**Refrigerated biochemical incubator, 150 L class**

**Who and why**
- Water and microbiology laboratories hold bottles, flasks and dishes at a set temperature for days, often below room temperature. They need to see the samples without opening the door.

**What it is**
- A floor-standing insulated cabinet with heating, cooling, a windowed door, shelves and a control panel.

**Targets**
- At least 135 L of sample space, with three shelf levels that can be moved.
- 5 to 50 °C in a 20 to 25 °C room; within ±1 °C throughout at 20 °C, for BOD tests.
- 12 kg spread on each shelf; bottles of 60 mm diameter and up stand firmly.
- Door opens at least 110°, with no more than 50 N.
- At most 750 mm wide, 800 deep and 1500 high; at most 130 kg.

**Site**
- 220 V, 50 Hz, at most 700 W, through a detachable lead with an IEC C13 connector.
- No plumbed drain.
- Wiped with water or 70% ethanol. Shelves and their movable supports come out without tools for the autoclave.

**Safety**
- Laboratory equipment to IEC 61010: stands at 10° of tilt with the door open, and a failed controller can't overheat it.
- Fingers can't reach moving parts with the door open (ISO 13857).

**Business**
- 1000 a year; factory cost about €900.
- We are a mid-sized laboratory equipment maker with machining, sheet-metal, welding, coating, foaming and assembly shops. Regular suppliers cover castings, forgings, moulded, thermoformed and extruded plastics, rubber, glass, tube work, refrigeration parts, electrical parts and circuit boards.

## Design

**What the cabinet must hold back**

Two conditions size the thermal side: 50 °C in a 20 °C room, and 5 °C in a 25 °C room. With 63 mm of polyurethane foam at the sides, 49 above and below and 59 behind, summing area × 0.025 W/mK ÷ thickness and adding the door and window gives about 1.3 W/K. I allow 1.5 for edges. That is 45 W lost when hot and 30 W gained when cold.

Warming the samples asks for more. Three shelves of 12 kg, taken as water, store 36 × 4.2 = 151 kJ/K, so a 400 W heater needs about six minutes per degree. With a 150 W compressor, the fans and the electronics, the input comes to 610 W. The 700 W limit leaves no room for a much larger heater.

**Where the machinery goes**

The chamber is 530 wide and 730 high, with 389 mm of depth in front of the air duct. With its side walls it fills 660 mm of width. Beside it, the 750 mm limit would leave 90 mm, and the compressor is 140 mm across its narrow side. On top it would fit, but its 7.5 kg would sit at the wrong end for the tilt test. So the cooling unit goes in a bay below, and the controls go above.

The condenser stands behind the front grille. Its fan draws room air through it and sends it out at the back.

**Even air, guarded fingers**

Cooled walls with still air would be simpler, but warm and cold layers would use up the ±1 °C. I use a duct behind a stainless baffle instead. A 185 mm impeller draws air through a round field of slots, drives it down over the heater and evaporator, and returns it near the floor.

The intake slots are 8 mm high and the blades run 33 mm behind them, against the 20 mm that ISO 13857 asks. No door switch is needed to stop the fan. Its motor sits outside the foam, so its heat stays out of the chamber.

**Refrigeration that comes out as a unit**

R134a doesn't burn, which suits a cabinet with a heater and relays. Its high warming potential may close some markets. That stays open: sales must name the countries, and the refrigerant must be checked against their rules before release.

The evaporator is fed at the bottom and drawn off at the top, so its liquid can't run into the compressor at a stop. The 0.8 mm bore capillary is soldered along the suction line and warms the returning vapour.

Compressor, condenser, fan and drier sit on one 2 mm galvanised tray, brazed together at the bench. The tray slides in from behind, and only two evaporator joints are brazed in the cabinet.

Melt water runs down a gutter with 1.5° of fall, through a water trap, into a pan in the condenser's warm exhaust.

**A cold box inside a warm one**

The shell is 1 mm steel, powder coated, and the foam bonds it to the liner. It uses about 5 m² of sheet; a second millimetre would add 5 × 7.85 = 39 kg and break the mass limit.

The liner is 0.8 mm stainless 304 with 30 mm coves, which takes ethanol and wipes clean. If it touched the front frame, the frame would sweat. A PVC breaker spans the 8.7 mm between them. A one-piece moulded surround would need a tool over 750 mm long; at 1000 a year the cost aim favours extruded strips with four small moulded corners.

**The door**

The double glazing sets the thickness: skins, two 4 mm panes, two 2 mm tapes and a 16 mm spacer make 29.8 mm. That leaves only 28 mm of foam. A thicker door would insulate better but put the glass in a deep reveal. Plain float glass would break into sharp pieces, so both panes are toughened, at the same 4 mm and a slightly higher price.

A latch would need a handle and adjustment. Magnet strips in the gasket, pulling an estimated 70 N in all, hold the door and seal it. At the free edge that takes about 70 × 314/632 = 35 N. Fingers hook into the 15 mm gap behind that edge. The door turns on two pins in nylon bushes until a stop pin meets the lower hinge at 125°.

**Shelves that lift out**

Fixed ledges would be cheaper but couldn't move. Four slotted uprights take hooked clips at 30 mm steps. Each pair of clips carries a channel, and the shelf slides in two channels. With the shelf out, a channel swings up and unhooks by hand.

Four 6 mm cross members carry each shelf. The inner ones take a third of 120 N each: 40 × 482/8 = 2410 N mm, or 114 MPa in the wire, with about 5 mm of sag. That is well below the yield of 304.

The 31 wires lie 15 mm apart. At 25 mm, the last wire under one side of a 60 mm bottle could be only 5 mm from its centre. The closer wires cost more welds and some airflow, and their 1.1 kg adds about 9% to the stress above. A raised wire along each side keeps bottles off the chamber wall, where their centres would lie 265 − 30 − 225 = 10 mm beyond the last wire.

**Control and the second line of defence**

A display board sits behind the header; a power board lies on the deck. The keys are embossed in an unbroken film, so wet gloves do no harm. A separate capillary thermostat is wired in series with the heater and cuts it off whatever the controller does.

The compressor's lead passes near the bay roof's cut rear edge, which could chafe it. A plastic trim, pushed on and glued, covers that edge, and the lead is sleeved and dressed clear.

**How it is made**

- **Panels:** those with many slots are turret punched, the others laser cut, and all folded ones are bent on a brake. At this volume that avoids press tools. Slots stay clear of bends.
- **Liner:** laser cut, rolled at the coves and TIG welded.
- **Breaker strips and gasket:** extruded, each to one section. The drain pan and breaker corners are injection moulded, with draft.
- **Shelves:** straightened and bent wire, resistance welded.
- **Coils:** stamped fins with collars, bent copper tube expanded into them, brazed links.
- **Hub and hinge pins:** turned from stainless bar.
- **Foam:** poured in fixtures with every sleeve already in place, because nothing can be drilled afterwards.

Compressor, motors, heater, thermostat, probe, lamp, switches, C14 inlet, magnets, edge trim and fasteners are bought.

**Order of assembly**

1. Weld and coat the shell.
2. Weld the liner, set it in with breaker, sleeves and drain, and foam.
3. Fit evaporator and heater.
4. Glue the trim onto the bay roof's edge. Slide in the cooling unit; braze, evacuate, charge and insulate.
5. Fit fan, probe, lamp, uprights, baffle, runners and shelves.
6. Glaze and foam the door, add its gasket, and hang it.
7. Fit header, boards and wiring, then lid and back cover.
8. Test the earth and calibrate.

**Check against the brief**

- **Volume and levels:** met; 150 L in front of the baffle, 145 L between the uprights, three movable shelves.
- **5 to 50 °C, and ±1 °C at 20 °C:** to be tested.
- **Shelf load:** met with the shelf home, by the working above for an even load; a loaded shelf drawn out is to be tested.
- **60 mm bottles:** met; the last wire under each side is at least 30 − 15 = 15 mm from the bottle's centre. Against a raised side wire, whose inner face is 229 mm from the shelf's middle, the centre lies 225 − (229 − 30) = 26 mm inside the last wire. A 35 mm dish can have its last wire only 17.5 − 15 = 2.5 mm from its centre and needs a tray.
- **Door:** 125°, met. Opening force about 35 N, to be tested.
- **Size:** met; 679 × 713 × 1354 mm over the dial, keys, drain pan and screw heads.
- **Mass:** met; the design figure is 101.5 kg, and the built cabinet may reach 117.
- **Supply:** met; 610 W, C14 inlet.
- **Tilt:** to be tested. With the door open I estimate the centre of mass 230 mm behind the front feet's edge and 700 high, which tips near 18°.
- **Overheating:** separate cut-out fitted; its setting is to be tested.
- **Finger guard:** met; 33 mm at the chamber fan, provided the drawing allows no intake slot over 8 mm. The condenser fan's blades lie 107 mm behind the grille's 10 mm slots, which ask 80 mm.
- **No drain:** the pan's drying rate is to be tested.
- **Cleaning and autoclave:** autoclave met; stainless shelves and runners, removed by hand. The stainless liner takes wiping; ethanol on the ABS dial and fascia edges, the PVC breaker and the gasket is to be tested.
- **Cost:** not costed; a priced parts list has to be set against the €900 before release. Punched and bent sheet, extruded strips and bought machinery serve it.

Weak spots, both open:

- The door has less than half the side walls' foam and may sweat in humid rooms. The buyer must say how humid they get. Then the temperature of its outer face has to be worked out; if that is below the dew point, the door needs more foam or a heated pane.
- A shelf has no stop and can be pulled right out with its load, so safe handling is missed here. The channels need a stop that catches a loaded shelf before it tips and is released by hand for the autoclave; its form and its safe travel have to be worked out.

The model below doesn't have that stop. I won't release it for building until it does.

design.py (build123d, millimetres) builds the pieces and their assembly, and ends with product, the parts list, where each made piece names the folder of its shop programs. Its other words: bodies: what moves as one, the first standing still; joins: how the copies of a body hold; joints: a tree, each at 0 in the pose drawn; after: joints that move first; holds_by: the pair that keeps a setting, or hand, or load; loose: taken away before the rest moves; stops: copies that meet at the end of a range; cables: drawn only; order: each copy with the way it comes from, and how far; show: about six seconds of the product at work; comes_out: pulls right out; in_place: wound, tied or threaded where it sits; carries: the load of its use; yearly: how many are made in a year; spec: the ratings, loads, sizes and flows of such a product; harnesses: wires and cables with their ends, holds and runs, cut to length; fills: oil, gas, sand, potting or vacuum in a vessel, not drawn. Part 1 of 3:

FILE: design.py
"""Refrigerated biochemical incubator, 150 L: a foamed steel cabinet with a stainless chamber, forced air, heater and compressor."""
from math import asin, degrees, radians, tan

from build123d import *


# Shell
W, D, H = 660, 650, 1350
T, SS, LIP = 1, 0.8, 20  # steel sheet, stainless sheet, flange; every inside bend radius is one thickness
OUT, IN, TOP = W / 2, W / 2 - T, H - T
FOOT_H, BASE_Z, BASE_T, BASE_INSET = 50, 83, 2, 6
FOOT_X, FOOT_Y, WELD_NUT_HOLE = 294, (38, D - 38), 12.5  # for the collar of DIN 929 M10
MID_Z, CASE_H, BULK_Y = 778, 830, 520  # the foamed case
ROOF_Z, DECK_Z = MID_Z - CASE_H / 2, MID_Z + CASE_H / 2
DECK_TOP, SCREW_X = DECK_Z + T, OUT - 12
PILOT, CLEAR = 3.2, 4.5  # holes for ST4.2 tapping screws
SLOT, SLOT_PITCH, GRILLE_Z = (25, 10), (30, 15), 196
VENT, VENT_PITCH, VENT_Y, VENT_Z, VENTS = (4, 68), 15, 530, 1291, 32
LID_SCREWS = [(x, y) for x in (-SCREW_X, SCREW_X) for y in (40, D / 2, D - 40)]
COVER_TOP = 1215
COVER_SCREWS = [(x, z) for x in (-SCREW_X, SCREW_X) for z in (120, 470, 820, 1170)]

# Chamber
CH_W, CH_H, COVE, BAFFLE_Y, BACK_Y = 530, 730, 30, 390, 460
BREAKER_T, BREAKER_DEEP, BREAKER_TAPER = 2, 8, 0.2
BREAKER_LEGS, BREAKER_LIP, FRAME_MOUTH = (-2.1, 2), 14, 9.5  # from the liner's inside face
SLEEVE_D, SLEEVE_BORE, DRAIN_SLEEVE_D, WALL_SLEEVE_L, SLEEVE_PROUD, SLEEVE_GRIP = 14, 5.5, 20, 68, 3, 1  # silicone tubes through the wall
SHAFT_SLEEVE, SHAFT_SLEEVE_L, SHAFT_HOLE = (20, 2), BULK_Y - BACK_Y, 11
NUT_D, NUT_BASE, NUT_H = 10, 16, 8  # round weld nuts on the liner
FAN_Z, INTAKE_R, HEATER_X, HEATER_Z, HEATER_Y, EVAP_Z = 960, 100, 200, 800, 426, 650
INTAKE_SLOT = (25, 8)  # ISO 13857 asks 20 mm behind it; the blades run 33 mm behind
BAFFLE_W, BAFFLE_Z, BAFFLE_GAP, OUTLET_Z = 500, 472, 1.5, 508
GUTTER_Y, GUTTER_Z, GUTTER_LIP, GUTTER_FALL = BAFFLE_Y - 5, 446, 10, 1.5
BLADE_ROOT, BLADE_TIP, BLADE_H, IMPELLER_Y = 45, 92, 26, 448
HUB_D, HUB_L, SPIGOT_D, SPIGOT_L, SHAFT_D, SHAFT_FLAT = 20, 16, 14, 2, 8, 3.5
POST_D, POST_THREAD, POST_HOLE, POSTS = 10, 10, 14, [(x, MID_Z + z) for x in (-240, 240) for z in (-250, 270)]
MOTOR_SCREWS = [(x, z) for x in (-42, 42) for z in (-42, 42)]
HEATER_TAB, WOOL_D, LAMP_Y, LAMP_EAR, LAMP_LEAD, LAMP_STEM = 16, 70, 120, 175, -120, 25
PROBE, BULB, DRAIN = (-130, 425), (130, 425), (-220, 425)
CEILING, FLOOR, CEILING_HOLES = MID_Z + CH_H / 2, MID_Z - CH_H / 2, [PROBE, BULB, (LAMP_LEAD, LAMP_Y)]
SLEEVE_TOP, SLEEVE_END = (wall - SLEEVE_PROUD + WALL_SLEEVE_L for wall in (CEILING, BACK_Y))
PROBE_L, BULB_L, BULB_NECK = 150, 130, 75
DRAIN_D, DRAIN_R, TRAP_Z, TRAP_W, DRAIN_END, HOSE_END = 10, 20, (260, 330), 60, 265, 110
UPRIGHT_Y, UPRIGHT_Z, UPRIGHT_L, UPRIGHT_DEEP, UPRIGHT_SCREW = (50, 350), 760, 620, 9, 298
NOTCH, NOTCH_PITCH, NOTCHES, CLIP_T, CLIP_NECK, CLIP_SEAT = (2, 14), 30, 18, 1.5, 6, 15
SHELF_Z, SHELF_Y, SHELF_W, SHELF_D, RUNNER, RUNNER_T = (500, 680, 860), 200, 494, 350, 10, 1.5
FRAME_D, FRAME_R, WIRE_D, WIRE_PITCH, WIRES, SET_DOWN = 6, 12, 4, 15, 31, 0.04
SIDE_WIRE_X, SIDE_WIRE_H, SIDE_WIRE_R = 231, 30, 8  # its height is above the frame's middle

# Door
DOOR_H, DOOR_Y, DOOR_OPEN = 824, -45, 120
DOOR_LIP, DOOR_FILL, DOOR_VENT = 12, 14, 3
WINDOW, WINDOW_R, WINDOW_Z = (190, 488), 20, 49  # above the door's middle
PANE_LAP, PANE_T, SEAL_T, SPACER, SPACER_WALL = 15, 4, 2, (6, 16), 0.8
DOOR_T = T + 2 * (SEAL_T + PANE_T) + SPACER[1] + SS
GAP = -DOOR_Y - DOOR_T  # the gasket fills it, and fingers hook into it
GASKET_W, GASKET_H, SQUEEZE = 588, 788, 1.5
PIVOT_X, PIVOT_Y = 314, -30
DOOR_SWING, STOP_R, STOP_ANGLE = 125, 18, 168  # a pin under the door meets a nose of the lower hinge
STOP_AT = Vector(STOP_R, 0).rotate(Axis.Z, STOP_ANGLE)
PIN_D, PIN_L, BUSH_BORE, BUSH_D, BUSH_L, COLLAR, WASHER, END_PLAY = 9.85, 21, 10, 14, 20, 2, 2, 0.8
HINGE_T, HINGE_X, HINGE_SCREW_X, HINGE_DROP, HINGE_HOLE = 5, (-48, 14), (-36, 2), 21, 6.6
LOWER_Z, UPPER_Z = MID_Z - DOOR_H / 2 - COLLAR - WASHER, MID_Z + DOOR_H / 2 + COLLAR + 2 * WASHER + END_PLAY
HINGE_Z = (LOWER_Z - HINGE_DROP, UPPER_Z + HINGE_DROP)
HINGE_SCREWS = [(PIVOT_X + x, z) for z in HINGE_Z for x in HINGE_SCREW_X]
HINGE_PLATE_T, BUSH_PLATE_T, BUSH_PLATE_X, BUSH_PLATE_W = 6, 4, (-40, 12), 23

# Header and controls
HEADER_Z = 1194
HEADER_LIP, HEADER_SCREWS = 30, [(x, z) for x in (-309, 309) for z in (1250, 1325)]
FACE, FACE_AT, FACE_T, FILM, EMBOSS = (368, 90), (27, 1271), 2, 0.3, 0.5
DISPLAY_WINDOW, DISPLAY_WINDOW_X, DISPLAY_H = (102, 60), 48, 8
DISPLAYS = [((39, 1282), (71, 26), (66, 22)), ((46, 1255), (50, 19), (48, 17))]  # place, body and window: red, green
LEDS, LED_WINDOW, PAD_AT, PAD, LAMP_KEY, LAMP_KEY_D = [(88, 1280), (88, 1266)], 5.2, (148, 1270), (55, 41), (186, 1288), 14
KEY_OFF, KEY_TRAVEL, PLUNGER_D, PLUNGER_H = (20.5, 14), 0.3, 3.5, 12.5
KEY_TOPS = [(24, 12), (24, 10), (24, 10), (11, 20), (11, 20), (LAMP_KEY_D - 1, LAMP_KEY_D - 1)]
KEYS = [(PAD_AT[0] + i * KEY_OFF[0], PAD_AT[1] + j * KEY_OFF[1]) for i, j in ((0, 0), (0, 1), (0, -1), (1, 0), (-1, 0))] + [LAMP_KEY]
PCB, DISPLAY_PCB, DISPLAY_AT, DISPLAY_Y = 1.6, (220, 64), (95, 1270), DOOR_Y + 10
DISPLAY_HOLES = [(x, y) for x in (-104, 15, 104) for y in (-26, 26)]
POWER_PCB, POWER_AT, POWER_Z = (140, 90), (0, 250), DECK_Z + 12
POWER_HOLES = [(x, y) for x in (-64, 64) for y in (-39, 39)] + [(-32, 39)]  # the last stands under the terminals
SSR_AT, SSR_SLOT_AT, SSR_SLOT = (-20, 2), (-20, -2), (14, 1.6)  # the slot parts its mains pins from its input
SWITCH_AT, LIMITER_AT, INLET_AT = (80, 1285), (170, 1285), (200, 1275)  # on the right side and the back
LIMITER_SCREW, INLET_SCREW = 14, 18
EARTHS, TRUNK = [(160, 540), (-100, 380), (-135, 380)], (-100, 560)
BOND, BOND_L, BOND_Y, RING_T, LOCK_T = (-170, 950), 80, BULK_Y + 10, 1.5, 0.5  # the liner's earth stud, a ring terminal and its washer
DECK_TIES = {"board": (-5, 370), "side": (240, 300), "inlet": (240, 490), "trunk": (TRUNK[0], 470), "control": (70, 90), "probe rear": (-170, 300), "probe front": (-30, 90)}
BACK_TIES, BASE_TIES = {"upper": 1060, "heater": 880, "middle": 660, "lower": 430}, {"bay rear": (-40, 340), "bay front": (-40, 190)}

# Refrigeration
ROWS, ROW_PITCH, TUBE_D, TUBE_WALL, LINK_D, SOCKET = 6, 30, 8, 0.9, 6, 8
ROW_Z = [(k - (ROWS - 1) / 2) * ROW_PITCH for k in range(ROWS)]
FIN_T, FIN_H, EVAP_FIN, COND_FIN = 0.2, 180, (60, 3, 140), (30, 3, 100)  # depth, pitch and count
EVAP_L, COND_L = (pitch * count for _, pitch, count in (EVAP_FIN, COND_FIN))
STUB, U_CLEAR, EVAP_OFF, COND_OFF, BRACKET_SCREW = 10, 6, 26, 60, (12, 95)
TAIL_OUT, TAIL_L, TAIL_R, SUCTION_Y, INSULATION = 18, 166, 12, 625, 9
EVAP_AT, COND_AT = (0, BACK_Y - NUT_H - EVAP_OFF, EVAP_Z), ((EVAP_L - COND_L) / 2, 40, GRILLE_Z)
TAIL_X, SHROUD_Y = EVAP_L / 2 + STUB + TAIL_OUT, COND_AT[1] + COND_OFF
FEED_Z, VAPOUR_Z = EVAP_Z + ROW_Z[0], EVAP_Z + ROW_Z[-1]  # fed below and drawn off above, the evaporator keeps its liquid at a stop
TAIL_HOLES = [(TAIL_X, FEED_Z), (TAIL_X, VAPOUR_Z)]
EVAP_END, COND_END = EVAP_AT[1] + TAIL_L, COND_AT[1] + TAIL_L
EVAP_SCREWS, COND_SCREWS = ([(at[0] + i * (length / 2 + BRACKET_SCREW[0]), at[2] + j * BRACKET_SCREW[1]) for i in (-1, 1) for j in (-1, 1)]
                            for at, length in ((EVAP_AT, EVAP_L), (COND_AT, COND_L)))
TRAY_X, TRAY_Y, TRAY_Z, TRAY_SCREWS = -140, 570, BASE_Z + BASE_T, [(x, y) for x in (-120, 205) for y in (170, 550)]
AXIAL_T, AXIAL_SCREWS = 38, [(x, z) for x in (-52.5, 52.5) for z in (-52.5, 52.5)]  # 120 mm fan
COMP_AT, MOUNT_H, COMP_FEET = (90, 440, TRAY_Z + 14), 14, [(x, y) for x in (-35, 35) for y in (-85, 85)]
MOUNTS = [(COMP_AT[0] + x, COMP_AT[1] + y) for x, y in COMP_FEET]
SUCTION_PORT, DISCHARGE_PORT = Vector(50, 85, 115), Vector(65, 85, 55)
DRIER_D, DRIER_L, LINE_R, SLEEVE_L = 19, 110, 16, 20
CAPILLARY, CAPILLARY_R, LOOP_R, LOOP_PITCH, LOOPS = (2, 0.6), 10, 60, 2.6, 3
TRAY_EDGE, RISER_Y = TAIL_X + DRIER_D / 2 + BASE_T, SUCTION_Y - (TUBE_D + CAPILLARY[0]) / 2
SMALL_D, SMALL_WALL = 4, 0.5
HEATER_END, MOTOR_L = BULK_Y + 18, 64
PAN, PAN_WALL = (520, 95, 19), 2
PAN_Y = TRAY_Y + PAN[1] / 2 + 0.1

TAIL = [(-SOCKET, 0, 0), (TAIL_OUT, 0, 0), (TAIL_OUT, TAIL_L, 0)]
suction_end, discharge_end = (Vector(COMP_AT) + port - (0, SOCKET, 0) for port in (SUCTION_PORT, DISCHARGE_PORT))
SUCTION = [(TAIL_X, EVAP_END - SOCKET, VAPOUR_Z), (TAIL_X, SUCTION_Y, VAPOUR_Z), (TAIL_X, SUCTION_Y, suction_end.Z), (suction_end.X, SUCTION_Y, suction_end.Z), suction_end]
DISCHARGE = [(TAIL_X, COND_END - SOCKET, GRILLE_Z + ROW_Z[-1]), (TAIL_X, 570, GRILLE_Z + ROW_Z[-1]), (discharge_end.X, 570, discharge_end.Z), discharge_end]
DRIER_AT = Vector(TAIL_X, COND_END - SOCKET, GRILLE_Z + ROW_Z[0])
CAPILLARY_START, LOOP_AT = DRIER_AT + (0, DRIER_L - SOCKET, 0), DRIER_AT + (0, 200, 0)
loop_end = LOOP_AT + (LOOPS * LOOP_PITCH, 0, 0)
RISER = [loop_end, loop_end + (0, 80, 0), (TAIL_X, RISER_Y, loop_end.Z), (TAIL_X, RISER_Y, FEED_Z), (TAIL_X, EVAP_END - SLEEVE_L, FEED_Z)]
TIE_SLOT = (6, 2.5)
LINE_TIES = [(DRIER_AT.Y + DRIER_L / 2, DRIER_D / 2, DRIER_D), (LOOP_AT.Y, CAPILLARY[0] / 2, 5)]  # y, the radius of what is tied, and the loop's height
drain_top = GUTTER_Z + (DRAIN[0] + CH_W / 2) * tan(radians(GUTTER_FALL)) + SS - 0.2
TRAP = [(*DRAIN, drain_top), (*DRAIN, TRAP_Z[0]), *[(DRAIN[0], DRAIN[1] + TRAP_W, z) for z in TRAP_Z], (DRAIN[0], PAN_Y, TRAP_Z[1] - 10), (DRAIN[0], PAN_Y, DRAIN_END)]

UP, DOWN, LEFT, RIGHT, FORE, AFT = (0, 0, 1), (0, 0, -1), (-1, 0, 0), (1, 0, 0), (0, -1, 0), (0, 1, 0)
CUT, ON_BASE = Mode.SUBTRACT, (Align.CENTER, Align.CENTER, Align.MIN)


# Features that many pieces share
def front(y=0):
    return Plane.XZ.offset(-y)


def side(x=0):
    return Plane.YZ.offset(x)


def plan(z=0):
    return Plane.XY.offset(z)


def block(xs, ys, zs, mode=Mode.ADD):
    with Locations(tuple(sum(span) / 2 for span in (xs, ys, zs))):
        Box(*(abs(b - a) for a, b in (xs, ys, zs)), mode=mode)


def rod(at, way, d, length, mode=Mode.ADD):
    with Locations(Plane(at, z_dir=way)):
        Cylinder(d / 2, length, align=ON_BASE, mode=mode)


def drill(plane, points, d, reach=6):
    with Locations(plane), Locations(*points):
        Cylinder(d / 2, 2 * reach, mode=CUT)


def pierce(plane, points, size, reach=6):
    with Locations(plane), Locations(*points):
        Box(*size, 2 * reach, mode=CUT)


def folded(plane, points, start, end, t=T):
    """Bent sheet: the points run round its outside, and it reaches from start to end along the plane's axis."""
    (a, b), (c, d), (e, f) = points[:3]
    with BuildPart() as part:
        with BuildSketch(plane(start)) as section:
            with BuildLine():
                Polyline(*(points if (c - a) * (f - d) > (d - b) * (e - c) else points[::-1]))
                offset(amount=t, side=Side.LEFT, kind=Kind.INTERSECTION)
            make_face()
            for radius in (2 * t, t):
                fillet([section.vertices().sort_by_distance((*corner, 0))[0] for corner in points[1:-1]], radius)
        extrude(amount=end - start, dir=plane(1).origin)
    return part.part


def tray(w, h, depth, t=T):
    """A face with four flanges toward +y; the side flanges close the corners."""
    a, b = w / 2, h / 2
    with BuildPart() as part:
        add(folded(plan, [(-a, depth), (-a, 0), (a, 0), (a, depth)], 2 * t - b, b - 2 * t, t))
        add(folded(side, [(depth, -b), (0, -b), (0, b), (depth, b)], 2 * t - a, a - 2 * t, t))
        for s in (-1, 1):
            block((s * a, s * (a - t)), (2 * t, depth), (-b, b))
    return part.part


def slab(outline, start, end, window=None):
    """An upright plate or frame with round corners, each outline given as width, height and radius."""
    with BuildPart() as part:
        with BuildSketch(front(start)):
            RectangleRounded(*outline)
            if window:
                RectangleRounded(*window, mode=CUT)
        extrude(amount=end - start, dir=AFT)
    return part.part


def mouth(grow):
    return CH_W + 2 * grow, CH_H + 2 * grow, COVE + grow


def window(grow):
    return WINDOW[0] + 2 * grow, WINDOW[1] + 2 * grow, WINDOW_R + grow


def route(points, radius):
    with BuildLine() as path:
        FilletPolyline(*points, radius=radius)
    return path.wire()


def pipe(path, d, wall=None):
    with BuildPart() as part:
        with BuildSketch(Plane(path @ 0, z_dir=path % 0)):
            Circle(d / 2)
            if wall:
                Circle(d / 2 - wall, mode=CUT)
        sweep(path=path)
    return part.part


def bush(d, bore, length):
    with BuildPart() as part:
        Cylinder(d / 2, length, align=ON_BASE)
        if bore:
            Hole(bore / 2)
    return part.part


def bricks(x, z, columns, rows):
    """The middles of a field of slots, each second row set off by half a pitch and one slot shorter."""
    return [(x + (i - (columns - row % 2 - 1) / 2) * SLOT_PITCH[0], z + (row - (rows - 1) / 2) * SLOT_PITCH[1])
            for row in range(rows) for i in range(columns - row % 2)]


# Shell
def make_plinth():
    with BuildPart() as part:
        add(Pos(0, D / 2, BASE_Z) * Rot(X=-90) * tray(W - 2 * BASE_INSET, D - 2 * BASE_INSET, BASE_Z - FOOT_H, BASE_T))
        drill(plan(BASE_Z), TRAY_SCREWS, PILOT)
    return part.part


def make_foot_rail():
    half, high = OUT - BASE_INSET - 2 * BASE_T, BASE_Z - BASE_T - FOOT_H
    with BuildPart() as part:
        add(folded(side, [(-27, high), (-27, 0), (27, 0), (27, high)], -half, half, BASE_T))
        drill(plan(), [(-FOOT_X, 0), (FOOT_X, 0)], WELD_NUT_HOLE)
    return part.part


def side_panel(s, vents):
    with BuildPart() as part:
        add(folded(front, [(s * (OUT - LIP), BASE_Z), (s * OUT, BASE_Z), (s * OUT, TOP), (s * (OUT - LIP), TOP)], 0, D - 2 * T))
        add(folded(plan, [(s * OUT, 0), (s * OUT, D), (s * (OUT - LIP), D)], BASE_Z + 2 * T, TOP - 2 * T))
        pierce(side(s * OUT), [(VENT_Y - k * VENT_PITCH, VENT_Z) for k in range(vents)], VENT)
        drill(plan(TOP), LID_SCREWS, PILOT)
        drill(front(D), COVER_SCREWS, PILOT)
    return part.part


def make_left_side():
    return side_panel(-1, VENTS)


def make_right_side():
    y, z = LIMITER_AT
    with BuildPart() as part:
        add(side_panel(1, VENTS - 12))
        pierce(side(OUT), [SWITCH_AT], (22, 28))
        drill(side(OUT), [LIMITER_AT], 11)
        drill(side(OUT), [(y - LIMITER_SCREW, z), (y + LIMITER_SCREW, z)], CLEAR)
        drill(side(OUT), [(y, z + 25)], PILOT)  # the dial's index
    return part.part


def front_panel(seam, end):
    """From the seam behind the door to the top or bottom of the shell, where it is flanged."""
    flat = end - 2 * T if end > seam else end + 2 * T
    with BuildPart() as part:
        add(folded(plan, [(-IN, LIP), (-IN, 0), (IN, 0), (IN, LIP)], seam, flat))
        add(folded(side, [(0, seam), (0, end), (LIP, end)], LIP - IN + T, IN - LIP - T))
        drill(front(), HINGE_SCREWS, HINGE_HOLE)
    return part.part


def make_grille_panel():
    columns, rows, short = 15, 12, SLOT[0] - SLOT_PITCH[0] / 2
    ends = ((columns - 1) * SLOT_PITCH[0] + SLOT[0] - short) / 2
    with BuildPart() as part:
        add(front_panel(ROOF_Z, BASE_Z))
        pierce(front(), bricks(0, GRILLE_Z, columns, rows), SLOT)
        pierce(front(), [(x, GRILLE_Z + (row - (rows - 1) / 2) * SLOT_PITCH[1]) for x in (-ends, ends) for row in range(1, rows, 2)], (short, SLOT[1]))
    return part.part


def make_front_frame():
    with BuildPart() as part:
        add(front_panel(ROOF_Z, TOP))
        add(Pos(Z=MID_Z) * slab(mouth(FRAME_MOUTH), 0, T), mode=CUT)
        add(Pos(DISPLAY_AT[0], 0, DISPLAY_AT[1]) * slab((*DISPLAY_PCB, 10), 0, T), mode=CUT)  # reaches the display board's plugs
        drill(front(), HEADER_SCREWS, CLEAR)
    return part.part


def make_bay_roof():
    with BuildPart() as part:
        add(folded(front, [(-IN, ROOF_Z - LIP), (-IN, ROOF_Z), (IN, ROOF_Z), (IN, ROOF_Z - LIP)], LIP + T, BULK_Y + LIP))
        add(folded(side, [(T, ROOF_Z - LIP), (T, ROOF_Z), (BULK_Y, ROOF_Z)], -255, 255))
        block((2 * T - IN, IN - 2 * T), (3 * T, BULK_Y), (ROOF_Z - T, ROOF_Z))
        drill(plan(ROOF_Z), [DRAIN], DRAIN_SLEEVE_D - SLEEVE_GRIP)
    return part.part


def back_wall_holes(y, shaft, sleeves=SLEEVE_D - SLEEVE_GRIP):
    """Where the fan shaft, the heater's legs and the evaporator's tails pass the back wall."""
    drill(front(y), [(0, FAN_Z - MID_Z)], shaft, 70)
    drill(front(y), [(x, z - MID_Z) for x, z in TAIL_HOLES + [(-HEATER_X, HEATER_Z), (HEATER_X, HEATER_Z)]], sleeves, 70)


def make_bulkhead():
    with BuildPart() as part:
        add(tray(2 * IN, CASE_H, LIP))
        back_wall_holes(0, SHAFT_SLEEVE[0] + 2)
        drill(front(), [(BOND[0], BOND[1] - MID_Z)], 10)
        drill(front(), [(x, FAN_Z - MID_Z + z) for x, z in MOTOR_SCREWS], PILOT)
        drill(front(), [(-290, 0), (290, 0)], 20)  # the foam goes in here
    return part.part


def make_deck():
    back, rim = D - T, DECK_Z + LIP
    with BuildPart() as part:
        add(folded(front, [(-IN, rim), (-IN, DECK_Z), (IN, DECK_Z), (IN, rim)], LIP + T, back - LIP))
        add(folded(side, [(3 * T, DECK_Z), (back, DECK_Z), (back, TOP - 2 * T)], 2 * T - IN, IN - 2 * T))
        add(folded(side, [(T, rim), (T, DECK_Z), (BULK_Y, DECK_Z)], -255, 255))
        add(folded(side, [(back, rim), (back, TOP), (back - LIP, TOP)], LIP - IN + T, IN - LIP - T))
        drill(plan(DECK_Z), CEILING_HOLES, SLEEVE_D - SLEEVE_GRIP)
        drill(plan(DECK_Z), [TRUNK], 26)
        drill(plan(DECK_Z), EARTHS, 4)
        drill(plan(DECK_Z), [(POWER_AT[0] + x, POWER_AT[1] + y) for x, y in POWER_HOLES], 4.2)
        pierce(front(back), [INLET_AT], (27.5, 31.5))  # IEC 60320 C14 with fuse drawer
        drill(front(back), [(INLET_AT[0] + x, INLET_AT[1]) for x in (-INLET_SCREW, INLET_SCREW)], 2.2)
    return part.part


def make_lid():  # it laps over the header and the back wall, so that spills run off
    with BuildPart() as part:
        add(folded(side, [(DOOR_Y, T), (D + 2 * T, T), (D + 2 * T, T - LIP)], -OUT, OUT))
        drill(plan(), LID_SCREWS, CLEAR)
    return part.part


def make_back_cover():
    with BuildPart() as part:
        block((-OUT, OUT), (0, T), (BASE_Z, COVER_TOP))
        pierce(front(), bricks(0, 235, 15, 11) + bricks(0, FAN_Z, 5, 7), SLOT)
        pierce(front(), [(0, BASE_Z)], (PAN[0] + 4, 2 * PAN[2] + 2))  # too low for a hand
        drill(front(), COVER_SCREWS, CLEAR)
    return part.part


def upright_cores():
    """The sleeves in the ceiling, then that in the floor."""
    return ([aim((*at, CH_H / 2 + SS), UP) * bush(SLEEVE_D, 0, 100) for at in CEILING_HOLES]
            + [aim((*DRAIN, -CH_H / 2 - SS), DOWN) * bush(DRAIN_SLEEVE_D, 0, 100)])


def make_cabinet_foam():  # it rises round the sleeves
    with BuildPart() as part:
        block((-IN, IN), (T, BULK_Y), (-CASE_H / 2, CASE_H / 2))
        add(slab(mouth(SS), 0, BACK_Y + SS), mode=CUT)
        add(slab(mouth(BREAKER_LEGS[1] + BREAKER_T), 0, BREAKER_DEEP), mode=CUT)
        for s in (-1, 1):
            block((s * IN, s * (IN - 2 * T)), (0, LIP), (-CASE_H, CASE_H), CUT)
            rod((s * HEATER_X, BACK_Y, HEATER_Z - MID_Z), AFT, WOOL_D, BULK_Y - BACK_Y, CUT)
        back_wall_holes(BULK_Y, SHAFT_SLEEVE[0], SLEEVE_D)
        drill(front(BULK_Y), [(BOND[0], BOND[1] - MID_Z)], 4, 70)
        add(upright_cores(), mode=CUT)
    return part.part


# Chamber
def make_liner():
    with BuildPart() as part:
        add(slab(mouth(SS), 0, BACK_Y, mouth(0)))
        drill(plan(CH_H / 2), CEILING_HOLES, SLEEVE_D - SLEEVE_GRIP)
        drill(plan(-CH_H / 2), [DRAIN], DRAIN_SLEEVE_D - SLEEVE_GRIP)
    return part.part


def make_liner_back():
    with BuildPart() as part:
        add(slab(mouth(SS), 0, SS))
        back_wall_holes(0, SHAFT_HOLE)
    return part.part


def make_shaft_sleeve():
    d, wall = SHAFT_SLEEVE
    return bush(d, d - 2 * wall, SHAFT_SLEEVE_L)


# Across the breaker, outward, and into the wall: a face that laps the frame, and two legs between which the liner's edge lies in sealant, with 1 mm of play
BREAKER = [(BREAKER_LEGS[0], -BREAKER_T), (BREAKER_LIP, -BREAKER_T), (BREAKER_LIP, 0),
           *[corner for a in BREAKER_LEGS[::-1] for corner in ((a + BREAKER_T, 0), (a + BREAKER_T - BREAKER_TAPER, BREAKER_DEEP), (a + BREAKER_TAPER, BREAKER_DEEP), (a, 0))]]
BREAKER_W, BREAKER_H = CH_W - 2 * COVE - 1, CH_H - 2 * COVE - 1  # sealant fills the joints at the corners


def breaker(length):
    with BuildPart() as part:
        with BuildSketch(side()):
            Polygon(*BREAKER, align=None)
        extrude(amount=length / 2, both=True)
    return part.part


def make_breaker_rail():
    return breaker(BREAKER_W)


def make_breaker_stile():
    return breaker(BREAKER_H)


def make_breaker_corner():
    return turned(*[(COVE + a, y) for a, y in BREAKER], arc=90)


def make_gutter():  # it is welded in with a fall toward the drain
    with BuildPart() as part:
        add(folded(side, [(GUTTER_Y, GUTTER_LIP), (GUTTER_Y, 0), (BACK_Y, 0), (BACK_Y, GUTTER_LIP)], 0.25, CH_W + 0.15, SS))
        drill(plan(), [(DRAIN[0] + CH_W / 2, DRAIN[1])], DRAIN_D + 0.2)
    return part.part


def make_drain_tube():  # water stands in its trap, and shuts the chamber off from the bay
    return pipe(route(TRAP, DRAIN_R), DRAIN_D, 1)


def make_drain_pan():  # it lies across the condenser's warm draught, which dries it
    w, d, h = PAN
    with BuildPart() as part:
        for wall, mode in ((0, Mode.ADD), (PAN_WALL, CUT)):
            with BuildSketch(plan(h)):
                RectangleRounded(w - 2 * wall, d - 2 * wall, 16 - wall)
            extrude(amount=wall - h, taper=3, mode=mode)
            fillet(part.edges().filter_by_position(Axis.Z, wall, wall + 0.1), 6 - wall)
    return part.part


def make_post():
    with BuildPart() as part:
        add(bush(POST_D, 0, BACK_Y - BAFFLE_Y))
        rod((0, 0, 0), UP, 4, POST_THREAD, CUT)  # M4
        rod((0, 0, 0), UP, 3.3, POST_HOLE, CUT)
    return part.part


def make_baffle():  # its flanges close the duct, and pass between the uprights
    a, deep, shoulder = BAFFLE_W / 2, BACK_Y - BAFFLE_Y - 1, CEILING - 6
    with BuildPart() as part:
        add(folded(plan, [(-a, deep), (-a, 0), (a, 0), (a, deep)], BAFFLE_Z, shoulder, SS))
        block((COVE - CH_W / 2, CH_W / 2 - COVE), (0, SS), (shoulder, CEILING - BAFFLE_GAP))
        intake = [(x, z) for x, z in bricks(0, 0, 7, 13) if (abs(x) + SLOT[0] / 4) ** 2 + z ** 2 < INTAKE_R ** 2]
        pierce(front(), [(x, FAN_Z + z) for x, z in intake], INTAKE_SLOT)
        pierce(front(), bricks(0, OUTLET_Z, 15, 4), SLOT)
        drill(front(), POSTS, CLEAR)
    return part.part


def make_impeller():
    with BuildPart() as blade:
        add(folded(side, [(-8, 0), (6, 0), (6, BLADE_H)], BLADE_ROOT, BLADE_TIP))
        with BuildSketch():
            Polygon((0, -22), (BLADE_TIP, -8), (BLADE_TIP, 6 - 2 * T), (0, 6 - 2 * T), align=None)
        extrude(amount=T)
    with BuildPart() as part:
        with PolarLocations(0, 6, start_angle=30):
            add(blade.part)
        drill(plan(), [(0, 0)], SPIGOT_D + 0.2)
    return part.part


def make_hub():
    with BuildPart() as part:
        Cylinder(HUB_D / 2, HUB_L, align=ON_BASE)
        rod((0, 0, 0), DOWN, SPIGOT_D, SPIGOT_L)
        Hole(SHAFT_D / 2)
        rod((0, 0, HUB_L / 2), RIGHT, 5, HUB_D, CUT)  # M5
    return part.part


def make_upright():
    with BuildPart() as part:
        add(folded(plan, [(0, -10), (UPRIGHT_DEEP, -10), (UPRIGHT_DEEP, 10), (0, 10)], -UPRIGHT_L / 2, UPRIGHT_L / 2))
        pierce(side(UPRIGHT_DEEP), [(0, SHELF_Z[0] + CLIP_SEAT - UPRIGHT_Z + NOTCH[1] / 2 + k * NOTCH_PITCH) for k in range(NOTCHES)], NOTCH)
        drill(side(UPRIGHT_DEEP), [(0, -UPRIGHT_SCREW), (0, UPRIGHT_SCREW)], CLEAR)
    return part.part


def make_shelf_clip():
    """Its neck fills a slot, so that it can't lift, and its toe stands up behind the upright. It only swings out."""
    toe, top = -T - 0.3, CLIP_SEAT + NOTCH[1] - 0.5
    with BuildPart() as part:
        with BuildSketch():
            Polygon((0, CLIP_SEAT), (0, -10), (4, -10), (CLIP_NECK + RUNNER, -3), (CLIP_NECK + RUNNER, 0), (CLIP_NECK, 0), (CLIP_NECK, top - 7), (1, top),
                    (toe, top), (toe, top + 5), (toe - 3, top + 5), (toe - 3, CLIP_SEAT + 0.8), (-T, CLIP_SEAT), align=None)
        extrude(amount=CLIP_T / 2, both=True)
    return part.part


def make_shelf_runner():  # its upper flange keeps a drawn shelf from tipping
    with BuildPart() as part:
        block((0, RUNNER), (-SHELF_D / 2, SHELF_D / 2), (-RUNNER / 2, RUNNER / 2))
        block((RUNNER_T, RUNNER), (-SHELF_D, SHELF_D), (RUNNER_T - RUNNER / 2, RUNNER / 2 - RUNNER_T), CUT)
    return part.part


def hoop(w, h, r):
    """The middle line of a closed frame that is butt-jointed in the middle of one side."""
    return [(0.05, h / 2, 0), (w / 2, h / 2, 0), (w / 2, -h / 2, 0), (-w / 2, -h / 2, 0), (-w / 2, h / 2, 0), (-0.05, h / 2, 0)], r


SHELF_HOOP, SPACER_HOOP = hoop(SHELF_W - FRAME_D, SHELF_D - FRAME_D, FRAME_R), hoop(*window(PANE_LAP - SPACER[0]))


def make_shelf_frame():  # its ends are butt-welded
    return pipe(route(*SHELF_HOOP), FRAME_D)


def make_shelf_bar():
    return bush(FRAME_D, 0, SHELF_W - 2 * FRAME_D)


def make_shelf_wire():
    return bush(WIRE_D, 0, SHELF_D)


def make_side_wire():  # it keeps bottles off the chamber wall; its legs are welded to the inside of the frame
    y, low = SHELF_D / 2 - FRAME_D - WIRE_D / 2 + SET_DOWN, -FRAME_D / 2
    return pipe(route([(0, -y, low), (0, -y, SIDE_WIRE_H), (0, y, SIDE_WIRE_H), (0, y, low)], SIDE_WIRE_R), WIRE_D)


# Door
def make_door_pan():
    deep, b, pivot = DOOR_T - SS, DOOR_H / 2, Vector(PIVOT_X, PIVOT_Y - DOOR_Y)
    with BuildPart() as part:
        add(tray(W, DOOR_H, deep - 2 * T))
        for s in (-1, 1):  # the inner panel lies on two lips, between the end flanges
            add(folded(plan, [(s * OUT, deep / 2), (s * OUT, deep), (s * (OUT - DOOR_LIP), deep)], 2 * T - b, b - 2 * T))
            block((2 * T - OUT, OUT - 2 * T), (deep / 2, DOOR_T), (s * b, s * (b - T)))
        add(Pos(Z=WINDOW_Z) * slab(window(0), 0, T), mode=CUT)
        drill(plan(), [pivot], BUSH_D + 0.5, DOOR_H)
        drill(plan(-b), [pivot + STOP_AT], BUSH_BORE + 0.5)
        drill(plan(-b), [(0, deep / 2)], DOOR_FILL)  # the foam goes in here
        drill(plan(b), [(x, deep / 2) for x in (-W / 3, 0, W / 3)], DOOR_VENT)
    return part.part


def make_door_panel():
    with BuildPart() as part:
        add(slab((W - 4 * T, DOOR_H - 2 * T - 0.5, 1), 0, SS))
        add(Pos(Z=WINDOW_Z) * slab(window(0), 0, SS), mode=CUT)
    return part.part


def hinge_core(s):
    """What the bush, its plate and the stop pin take of the foam, at the door's lower (-1) or upper (1) end."""
    end, pivot = s * (DOOR_H / 2 - T), Vector(PIVOT_X, PIVOT_Y - DOOR_Y)
    with BuildPart() as part:
        block((PIVOT_X + BUSH_PLATE_X[0], OUT), (0, DOOR_T), (end - s * BUSH_PLATE_T, end + s * 50))
        rod(pivot + (0, 0, end), (0, 0, -s), BUSH_D, BUSH_L + COLLAR - T)
        if s < 0:
            rod(pivot + STOP_AT + (0, 0, end), UP, PIN_D, PIN_L - COLLAR - WASHER - T)
    return part.part


def make_door_foam():
    with BuildPart() as part:
        add(slab((W - 2 * T, DOOR_H - 2 * T, 3), T, DOOR_T - SS - T))
        add(slab((W - 2 * DOOR_LIP, DOOR_H - 2 * T, 3), T, DOOR_T - SS))
        add(Pos(Z=WINDOW_Z) * slab(window(PANE_LAP), 0, DOOR_T), mode=CUT)
        add([hinge_core(-1), hinge_core(1)], mode=CUT)
    return part.part


def make_pane():
    with BuildPart() as part:
        with BuildSketch():
            RectangleRounded(*window(PANE_LAP))
        extrude(amount=PANE_T)
    return part.part


def make_pane_seal():
    return slab(window(PANE_LAP), 0, SEAL_T, window(-3))


def make_pane_spacer():  # hollow, for the desiccant
    path = route(*SPACER_HOOP)
    with BuildPart() as part:
        with BuildSketch(Plane(path @ 0, x_dir=AFT, z_dir=path % 0)):
            Rectangle(*SPACER)
            Rectangle(*(size - 2 * SPACER_WALL for size in SPACER), mode=CUT)
        sweep(path=path)
    return part.part


def make_edge_seal():  # fills the channel round the spacer
    return slab(window(PANE_LAP), 0, SPACER[1], window(PANE_LAP - SPACER[0] / 2))


# Across the gasket, outward, and up from the door: a bellows, the magnet's chamber on it, and a thin lip that stands proud as the seal
BELLOWS = GAP - 4.4
WAIST = (1 + BELLOWS) / 2
GASKET = [(-6, 0), (12, 0), (12, 1), (10.4, 1), (7.4, WAIST), (10.4, BELLOWS), (10.4, GAP), (-0.4, GAP), (-0.4, BELLOWS + 0.7), (-8.7, GAP + SQUEEZE), (-9, GAP + 1),
          (-0.4, BELLOWS), (2.6, WAIST), (-0.4, 1), (-6, 1)]
GASKET_ROOMS = [[(0.2, BELLOWS + 0.6), (9.8, BELLOWS + 0.6), (9.8, GAP - 0.6), (0.2, GAP - 0.6)], [(0.3, 1), (9.7, 1), (6.7, WAIST), (9.7, BELLOWS), (0.3, BELLOWS), (3.3, WAIST)]]


def gasket(length):
    with BuildPart() as part:
        with BuildSketch(side()):
            Polygon(*GASKET, align=None)
            for room in GASKET_ROOMS:
                Polygon(*room, align=None, mode=CUT)
        extrude(amount=length, both=True)
        for s in (-1, 1):
            split(bisect_by=Plane((s * length / 2, 0, 0), z_dir=(-s, 1, 0)))
    return part.part


def make_gasket_rail():
    return gasket(GASKET_W)


def make_gasket_stile():
    return gasket(GASKET_H)


def hinge(stop):
    (left, right), eye, shelf = HINGE_X, 11.5, -20
    nose = Vector(STOP_R + 1.5, 0).rotate(Axis.Z, STOP_ANGLE + DOOR_SWING + degrees(asin(PIN_D / 2 / STOP_R))) + (0, PIVOT_Y)
    flank = [(nose.X, nose.Y), (OUT - PIVOT_X, nose.Y + 3), (OUT - PIVOT_X, PIVOT_Y)] if stop else [(eye, PIVOT_Y)]
    with BuildPart() as part:
        add(folded(side, [(0, -36), (0, 0), (shelf, 0)], left, right, HINGE_T))
        with BuildSketch():
            Polygon((-eye, shelf), (-eye, PIVOT_Y), (0, PIVOT_Y), *flank, (right, shelf), align=None)
            with Locations((0, PIVOT_Y)):
                Circle(eye)
        extrude(amount=HINGE_T, dir=DOWN)
        drill(plan(), [(0, PIVOT_Y)], BUSH_BORE)
        drill(front(), [(x, -HINGE_DROP) for x in HINGE_SCREW_X], HINGE_HOLE)
        with BuildSketch(front()):
            with Locations((sum(HINGE_SCREW_X) / 2, -HINGE_DROP - 2)):
                SlotOverall(16, 5, rotation=90)
        extrude(amount=HINGE_T, mode=CUT)
    return part.part


def make_lower_hinge():
    return hinge(stop=True)


def make_upper_hinge():
    return mirror(hinge(stop=False), Plane.XY)


def make_hinge_pin():
    with BuildPart() as part:
        rod((0, 0, -HINGE_T), UP, PIN_D, HINGE_T + PIN_L)
        chamfer(part.edges().sort_by(Axis.Z)[-1], 1)
    return part.part


def make_hinge_plate():  # one long edge is welded to the bay roof, or the other to the deck
    with BuildPart() as part:
        block((HINGE_SCREW_X[0] - 10, HINGE_SCREW_X[1] + 10), (HINGE_Z[0] - ROOF_Z + T, HINGE_Z[1] - DECK_TOP), (0, HINGE_PLATE_T))
        drill(plan(), [(x, 0) for x in HINGE_SCREW_X], 6)  # M6
    return part.part


def make_bush_plate():
    with BuildPart() as part:
        block(BUSH_PLATE_X, (-BUSH_PLATE_W / 2, BUSH_PLATE_W / 2), (0, BUSH_PLATE_T))
        drill(plan(), [(0, 0)], BUSH_D)
        drill(plan(), [STOP_AT], BUSH_BORE)
    return part.part


# Header and controls
def key_openings(y):
    """Room behind the overlay's keys."""
    drill(front(y), [LAMP_KEY], LAMP_KEY_D + 4)
    add(Pos(PAD_AT[0], y, PAD_AT[1]) * slab((PAD[0] + 2, PAD[1] + 2, PAD[1] / 2), -3, 3), mode=CUT)


def make_header():
    with BuildPart() as part:
        add(Pos(0, DOOR_Y, (TOP + HEADER_Z) / 2) * tray(W, TOP - HEADER_Z, -DOOR_Y - 2 * T))
        for s in (-1, 1):  # lips for the screws
            add(folded(plan, [(s * OUT, DOOR_Y / 2), (s * OUT, 0), (s * (OUT - HEADER_LIP), 0)], 1240, H - 5))
        for at, (w, h), _ in DISPLAYS:
            pierce(front(DOOR_Y), [at], (w + 1, h + 1))
        drill(front(DOOR_Y), LEDS, 6.5)
        key_openings(DOOR_Y)
        drill(front(DOOR_Y), [(DISPLAY_AT[0] + x, DISPLAY_AT[1] + z) for x, z in DISPLAY_HOLES], 4.2)
        drill(front(), HEADER_SCREWS, PILOT)
        pierce(plan(HEADER_Z), [(PIVOT_X, 0)], (22, 22 - 2 * PIVOT_Y))  # passes the hinge pin
    return part.part


def make_fascia():
    with BuildPart() as part:
        add(Pos(FACE_AT[0], 0, FACE_AT[1]) * slab((*FACE, 4), -FACE_T, 0))
        pierce(front(), [(DISPLAY_WINDOW_X, FACE_AT[1])], [size + 1 for size in DISPLAY_WINDOW])
        key_openings(0)
    return part.part


def make_display_window():  # the overlay is stuck on it all round its openings, and so shuts them
    return slab((*DISPLAY_WINDOW, 2), -FACE_T, 0)


def key_bosses(y):
    with BuildPart() as part:
        with BuildSketch(front(y)):
            for at, size in zip(KEYS, KEY_TOPS):
                with Locations(at):
                    RectangleRounded(size[0] + 2 * EMBOSS, size[1] + 2 * EMBOSS, min(size) / 2)
        extrude(amount=EMBOSS, taper=45)
    return part.part


def make_overlay():
    """The keys are embossed in the unbroken film, each over the plunger of its switch."""
    with BuildPart() as part:
        add(Pos(FACE_AT[0], 0, FACE_AT[1]) * slab((FACE[0] - 10, FACE[1] - 10, 0.5), -FILM, 0))
        add(key_bosses(-FILM))
        add(key_bosses(0), mode=CUT)
        for at, _, size in DISPLAYS:
            add(Pos(at[0], 0, at[1]) * slab((*size, 1), -FILM, 0), mode=CUT)
        drill(front(), LEDS, LED_WINDOW)
    return part.part


def board(size, holes):
    with BuildPart() as part:
        Box(*size, PCB, align=ON_BASE)
        drill(plan(), holes, 3.2)
    return part.part


def make_display_board():
    return board(DISPLAY_PCB, DISPLAY_HOLES)


def make_power_board():
    with BuildPart() as part:
        add(board(POWER_PCB, POWER_HOLES))
        with BuildSketch(), Locations(SSR_SLOT_AT):
            SlotOverall(*SSR_SLOT)
        extrude(amount=PCB, mode=CUT)
    return part.part


# Refrigeration
def fin_pack(depth, pitch, count, flanges):
    """Plates stacked along z. Drawn collars space them and sheathe the tubes; two flanges shut the sides that the air doesn't pass."""
    tubes = [(z, 0) for z in ROW_Z]
    with BuildPart() as part:
        with BuildSketch():
            Rectangle(FIN_H, depth)
            Rectangle(FIN_H - 2 * FIN_T * flanges[0], depth - 2 * FIN_T * flanges[1], mode=CUT)
            with Locations(*tubes):
                Circle(TUBE_D / 2 + FIN_T)
        extrude(amount=count * pitch)
        with Locations(*[(0, 0, k * pitch) for k in range(count)]):
            Box(FIN_H, depth, FIN_T, align=ON_BASE)
        drill(plan(), tubes, TUBE_D, count * pitch + 1)
    return part.part


def make_evaporator_fins():
    return fin_pack(*EVAP_FIN, (0, 1))


def make_condenser_fins():
    return fin_pack(*COND_FIN, (1, 0))


def u_tube(leg, d):
    r = ROW_PITCH / 2
    with BuildLine() as path:
        Line((leg, 0, r), (0, 0, r))
        ThreePointArc((0, 0, r), (-r, 0, 0), (0, 0, -r))
        Line((0, 0, -r), (leg, 0, -r))
    return pipe(path.wire(), d, TUBE_WALL)


def make_evaporator_hairpin():
    return u_tube(U_CLEAR + EVAP_L + STUB, TUBE_D)


def make_condenser_hairpin():
    return u_tube(U_CLEAR + COND_L + STUB, TUBE_D)


def make_return_bend():
    return u_tube(U_CLEAR + SOCKET, LINK_D)


def make_tail():
    return pipe(route(TAIL, TAIL_R), LINK_D, TUBE_WALL)


def make_suction_line():
    return pipe(route(SUCTION, LINE_R), TUBE_D, TUBE_WALL)


def make_discharge_line():
    return pipe(route(DISCHARGE, LINE_R), SMALL_D, SMALL_WALL)


def make_capillary():  # its riser is soldered along the suction line, and warms it
    coil = Plane(LOOP_AT + (0, 0, LOOP_R), x_dir=DOWN, z_dir=RIGHT) * Helix(LOOP_PITCH, LOOPS * LOOP_PITCH, LOOP_R)
    return pipe(Wire([*Line(CAPILLARY_START, LOOP_AT).edges(), *coil.edges(), *route(RISER, CAPILLARY_R).edges()]), *CAPILLARY)


def make_capillary_sleeve():
    return bush(SMALL_D, CAPILLARY[0] + 0.1, SLEEVE_L)


def coil_bracket(front_edge, off, half):
    with BuildPart() as part:
        add(folded(plan, [(0, front_edge), (0, off), (LIP, off)], -half, half))
        drill(side(), [(0, z) for z in ROW_Z], TUBE_D)
        drill(front(off), [(BRACKET_SCREW[0], s * BRACKET_SCREW[1]) for s in (-1, 1)], CLEAR)
    return part.part


def make_coil_bracket():  # its wing shuts the duct beside the evaporator
    edge, half = -EVAP_FIN[0] / 2, 105
    with BuildPart() as part:
        add(coil_bracket(edge, EVAP_OFF, half))
        add(folded(front, [(0, FIN_H / 2), (0, half + 3 * T), ((BAFFLE_W - EVAP_L) / 2 - 3, half + 3 * T)], edge, EVAP_OFF - 3 * T))
    return part.part


def make_condenser_bracket():
    return coil_bracket(-LIP, COND_OFF, GRILLE_Z - TRAY_Z - 1)


def make_shroud():  # its roof lies on the fins, between the brackets
    half, foot, roof = COND_L / 2 + LIP, TRAY_Z - GRILLE_Z, FIN_H / 2 + 0.5 + T
    with BuildPart() as part:
        add(folded(side, [(0, 0), (0, foot), (26, foot)], -half, half))
        add(folded(side, [(T, 0), (T, roof), (-COND_OFF - COND_FIN[0] / 2, roof)], 0.5 - COND_L / 2, COND_L / 2 - 0.5))
        block((-half, half), (0, T), (0, roof - 4 * T))
        for s in (-1, 1):
            block((s * (COND_L / 2 + 2), s * half), (0, T), (0, BRACKET_SCREW[1] + 10))
        drill(front(), [(0, 0)], 116)
        drill(front(), AXIAL_SCREWS, 5.4)  # clinch nuts M4
        drill(front(), [(x - COND_AT[0], z - GRILLE_Z) for x, z in COND_SCREWS], PILOT)
    return part.part


def make_unit_tray():
    """The cooling unit is brazed and tested on it, and slides in whole. Its front lip shuts the shroud under the coil, its rear lip stops the pan."""
    start, end, lip = COND_AT[1] + 2 * BASE_T, TRAY_Y - 2 * BASE_T, GRILLE_Z - FIN_H / 2 - 0.5
    with BuildPart() as part:
        add(folded(front, [(TRAY_X, BASE_Z), (TRAY_EDGE, BASE_Z), (TRAY_EDGE, DRIER_AT.Z + LIP)], start + BASE_T, end - BASE_T, BASE_T))
        add(folded(side, [(COND_AT[1], lip), (COND_AT[1], BASE_Z), (SHROUD_Y, BASE_Z)], COND_AT[0] - COND_L / 2 + 0.5, COND_AT[0] + COND_L / 2 - 0.5, BASE_T))
        add(folded(side, [(SHROUD_Y, BASE_Z), (TRAY_Y, BASE_Z), (TRAY_Y, lip)], TRAY_X, TRAY_EDGE - LIP, BASE_T))
        drill(plan(BASE_Z), MOUNTS, 6)
        drill(plan(BASE_Z), TRAY_SCREWS, CLEAR)
        pierce(side(TRAY_EDGE), [(y, DRIER_AT.Z + s * (high + TIE_SLOT[1]) / 2) for y, _, high in LINE_TIES for s in (-1, 1)], TIE_SLOT)
    return part.part


# Bought parts
def screw(d, length, head, high, socket=0):
    with BuildPart() as part:
        Cylinder(head / 2, high, align=ON_BASE)
        fillet(part.edges().sort_by(Axis.Z)[-1], 0.5 if high >= d else 0.6 * high)
        with BuildSketch(plan(high)):
            if socket:
                RegularPolygon(socket / 2, 6, major_radius=False)
            else:
                Rectangle(head / 2, d / 5)
                Rectangle(d / 5, head / 2)
        extrude(amount=-high / 2, mode=CUT)
        rod((0, 0, 0), DOWN, d, length)
    return part.part


def nut(d, flats, high):
    with BuildPart() as part:
        with BuildSketch():
            RegularPolygon(flats / 2, 6, major_radius=False)
            Circle(d / 2, mode=CUT)
        extrude(amount=high)
    return part.part


def make_set_screw():
    with BuildPart() as part:
        rod((0, 0, 0), DOWN, 5, 6)
        with BuildSketch():
            RegularPolygon(1.25, 6, major_radius=False)
        extrude(amount=-3, mode=CUT)
    return part.part


def turned(*profile, arc=360):
    with BuildPart() as part:
        with BuildSketch(front()):
            Polygon(*profile, align=None)
        revolve(revolution_arc=arc)
    return part.part


def grommet(bore, hole):
    a, b, c = bore / 2, hole / 2, hole / 2 + 2
    return turned((a, -T - 1.5), (c - 1, -T - 1.5), (c - 1, -T), (b, -T), (b, 0), (c, 0), (c, 2), (a, 2))


def make_weld_nut():
    with BuildPart() as part:
        add(nut(10, 17, 8))
        add(Pos(Z=-1.15) * bush(WELD_NUT_HOLE - 0.1, 10, 1.15))
    return part.part


def make_shaft_seal():  # a V-ring: it turns with the shaft, and its lip runs on the liner
    return turned((3.9, 4.5), (3.9, 1.6), (6.6, 0), (7, 0), (7, 0.4), (5, 2), (6.5, 2), (7, 4.5))


def make_earth_clip():
    with BuildPart() as part:
        add(bush(10, 8, 6.3))
        block((4.5, 13), (-0.4, 0.4), (0, 6.3))  # 6.3 mm tab
    return part.part


def make_edge_trim():  # it is glued over the bay roof and the bulkhead's flange, which lie together
    with BuildPart() as part:
        block((-300, 300), (-8, 1.5), (-T - 1.5, T + 1.5))
        block((-300, 300), (-8, 0), (-T, T), CUT)
    return part.part


def cable_tie(y, radius, high):
    """Round a line, and through two slots of the tray's side."""
    with BuildPart() as part:
        with BuildSketch(front(y)):
            for grow, mode in ((1, Mode.ADD), (0, CUT)):
                with Locations((TAIL_X - radius + high / 2, DRIER_AT.Z)):
                    Circle(high / 2 + grow, mode=mode)
                    Rectangle(TRAY_EDGE - TAIL_X + radius - high / 2 + grow, high + 2 * grow, align=(Align.MIN, Align.CENTER), mode=mode)
        extrude(amount=2.4, both=True)
    return part.part


def make_pipe_insulation():  # from the wall to the compressor; the capillary passes through its slit
    path = [(TAIL_X, SLEEVE_END, VAPOUR_Z), *SUCTION[1:-1], suction_end + (0, SOCKET, 0)]
    with BuildPart() as part:
        add(pipe(route(path, LINE_R), TUBE_D + 2 * INSULATION, INSULATION))
        add(pipe(route(RISER[1:], CAPILLARY_R), CAPILLARY[0] + 0.4), mode=CUT)
    return part.part


def make_tail_insulation():
    with BuildPart() as part:
        add(bush(LINK_D + 2 * INSULATION, LINK_D, SUCTION_Y - TUBE_D / 2 - INSULATION - SLEEVE_END))
        block((0, -2 * INSULATION), (-0.25, 0.25), (0, TAIL_L), CUT)
    return part.part


def make_foot():
    with BuildPart() as part:
        add(turned((0, 0), (18, 0), (25, FOOT_H - 16), (29, FOOT_H - 12), (29, FOOT_H), (0, FOOT_H)))
        fillet(part.edges().filter_by(GeomType.CIRCLE).sort_by(Axis.Z)[0], 8)
        rod((0, 0, FOOT_H), UP, 10, 20)
    return part.part

def make_compressor():
    with BuildPart() as part:
        with BuildSketch(plan(6)):
            RectangleRounded(190, 140, 65)
        extrude(amount=160)
        fillet(part.faces().sort_by(Axis.Z)[-1].edges(), 45)
        fillet(part.faces().sort_by(Axis.Z)[0].edges(), 25)
        block((-50, 50), (-100, 100), (0, 3))
        block((-40, 40), (-35, 35), (0, 8))
        block((-130, -80), (-30, 30), (45, 115))  # start relay, capacitor and overload
        drill(plan(), COMP_FEET, 14)
        for port, d, bore in ((SUCTION_PORT, 10, 8.2), (DISCHARGE_PORT, 6, 4.2), (Vector(-50, 105, 115), 6, 0)):  # the last charges it
            rod(port, FORE, d, 60)
            if bore:
                rod(port, FORE, bore, 20, CUT)
    return part.part


def make_drier():
    with BuildPart() as part:
        add(turned((3.1, 0), (4, 0), (4, 10), (DRIER_D / 2, 22), (DRIER_D / 2, DRIER_L - 22), (2, DRIER_L - 10), (2, DRIER_L), (1.05, DRIER_L),
                   (1.05, DRIER_L - 12), (8.5, DRIER_L - 23), (8.5, 23), (3.1, 11)))
    return part.part


def make_axial_fan():
    with BuildPart() as part:
        Box(120, 120, AXIAL_T, align=ON_BASE)
        Hole(58)
        drill(plan(), AXIAL_SCREWS, 4.3, AXIAL_T)
        Cylinder(26, AXIAL_T, align=ON_BASE)
        with Locations((0, 0, 36.5)), PolarLocations(42, 4, start_angle=45):
            Box(36, 6, 3)
        with Locations((0, 0, 17)), PolarLocations(39, 5):
            Box(30, 34, 1.5, rotation=(35, 0, 0))
    return part.part


def make_fan_motor():
    with BuildPart() as part:
        Box(100, 100, 2, align=ON_BASE)
        Cylinder(42, MOTOR_L, align=ON_BASE)
        fillet(part.edges().sort_by(Axis.Z)[-1], 8)
        drill(plan(), MOTOR_SCREWS, CLEAR)
        rod((0, 0, 0), UP, SHAFT_D + 0.05, 30, CUT)
    return part.part


def make_fan_shaft():
    reach = BULK_Y + T - IMPELLER_Y + HUB_L + 2
    with BuildPart() as part:
        rod((0, 0, HUB_L + 2), DOWN, SHAFT_D - 0.02, reach + 29.8)
        block((SHAFT_FLAT, 9), (-9, 9), (-4, 30), CUT)
    return part.part


def make_heater():  # its legs are unheated, and slots let it grow
    end, out = HEATER_END - BACK_Y, HEATER_Y - BACK_Y
    with BuildPart() as part:
        add(pipe(route([(-HEATER_X, end, 0), (-HEATER_X, out, 0), (HEATER_X, out, 0), (HEATER_X, end, 0)], 16), 8))
        with Locations((0, out, 0)), GridLocations(5, 0, 71, 1):
            Cylinder(12, 1, rotation=(0, 90, 0))
        for x in (-HEATER_X, HEATER_X):
            block((x - 8, x + 8), (-NUT_H - 1.5, -NUT_H), (-8, HEATER_TAB + 7))
            block((x - 3.15, x + 3.15), (end, end + 8), (-0.4, 0.4))  # 6.3 mm tab
            pierce(front(-NUT_H), [(x, HEATER_TAB)], (CLEAR + 2, CLEAR))
    return part.part


def make_heater_sleeve():  # keeps the foam off the heater's legs
    return bush(WOOL_D, 15, BULK_Y - BACK_Y - SS)
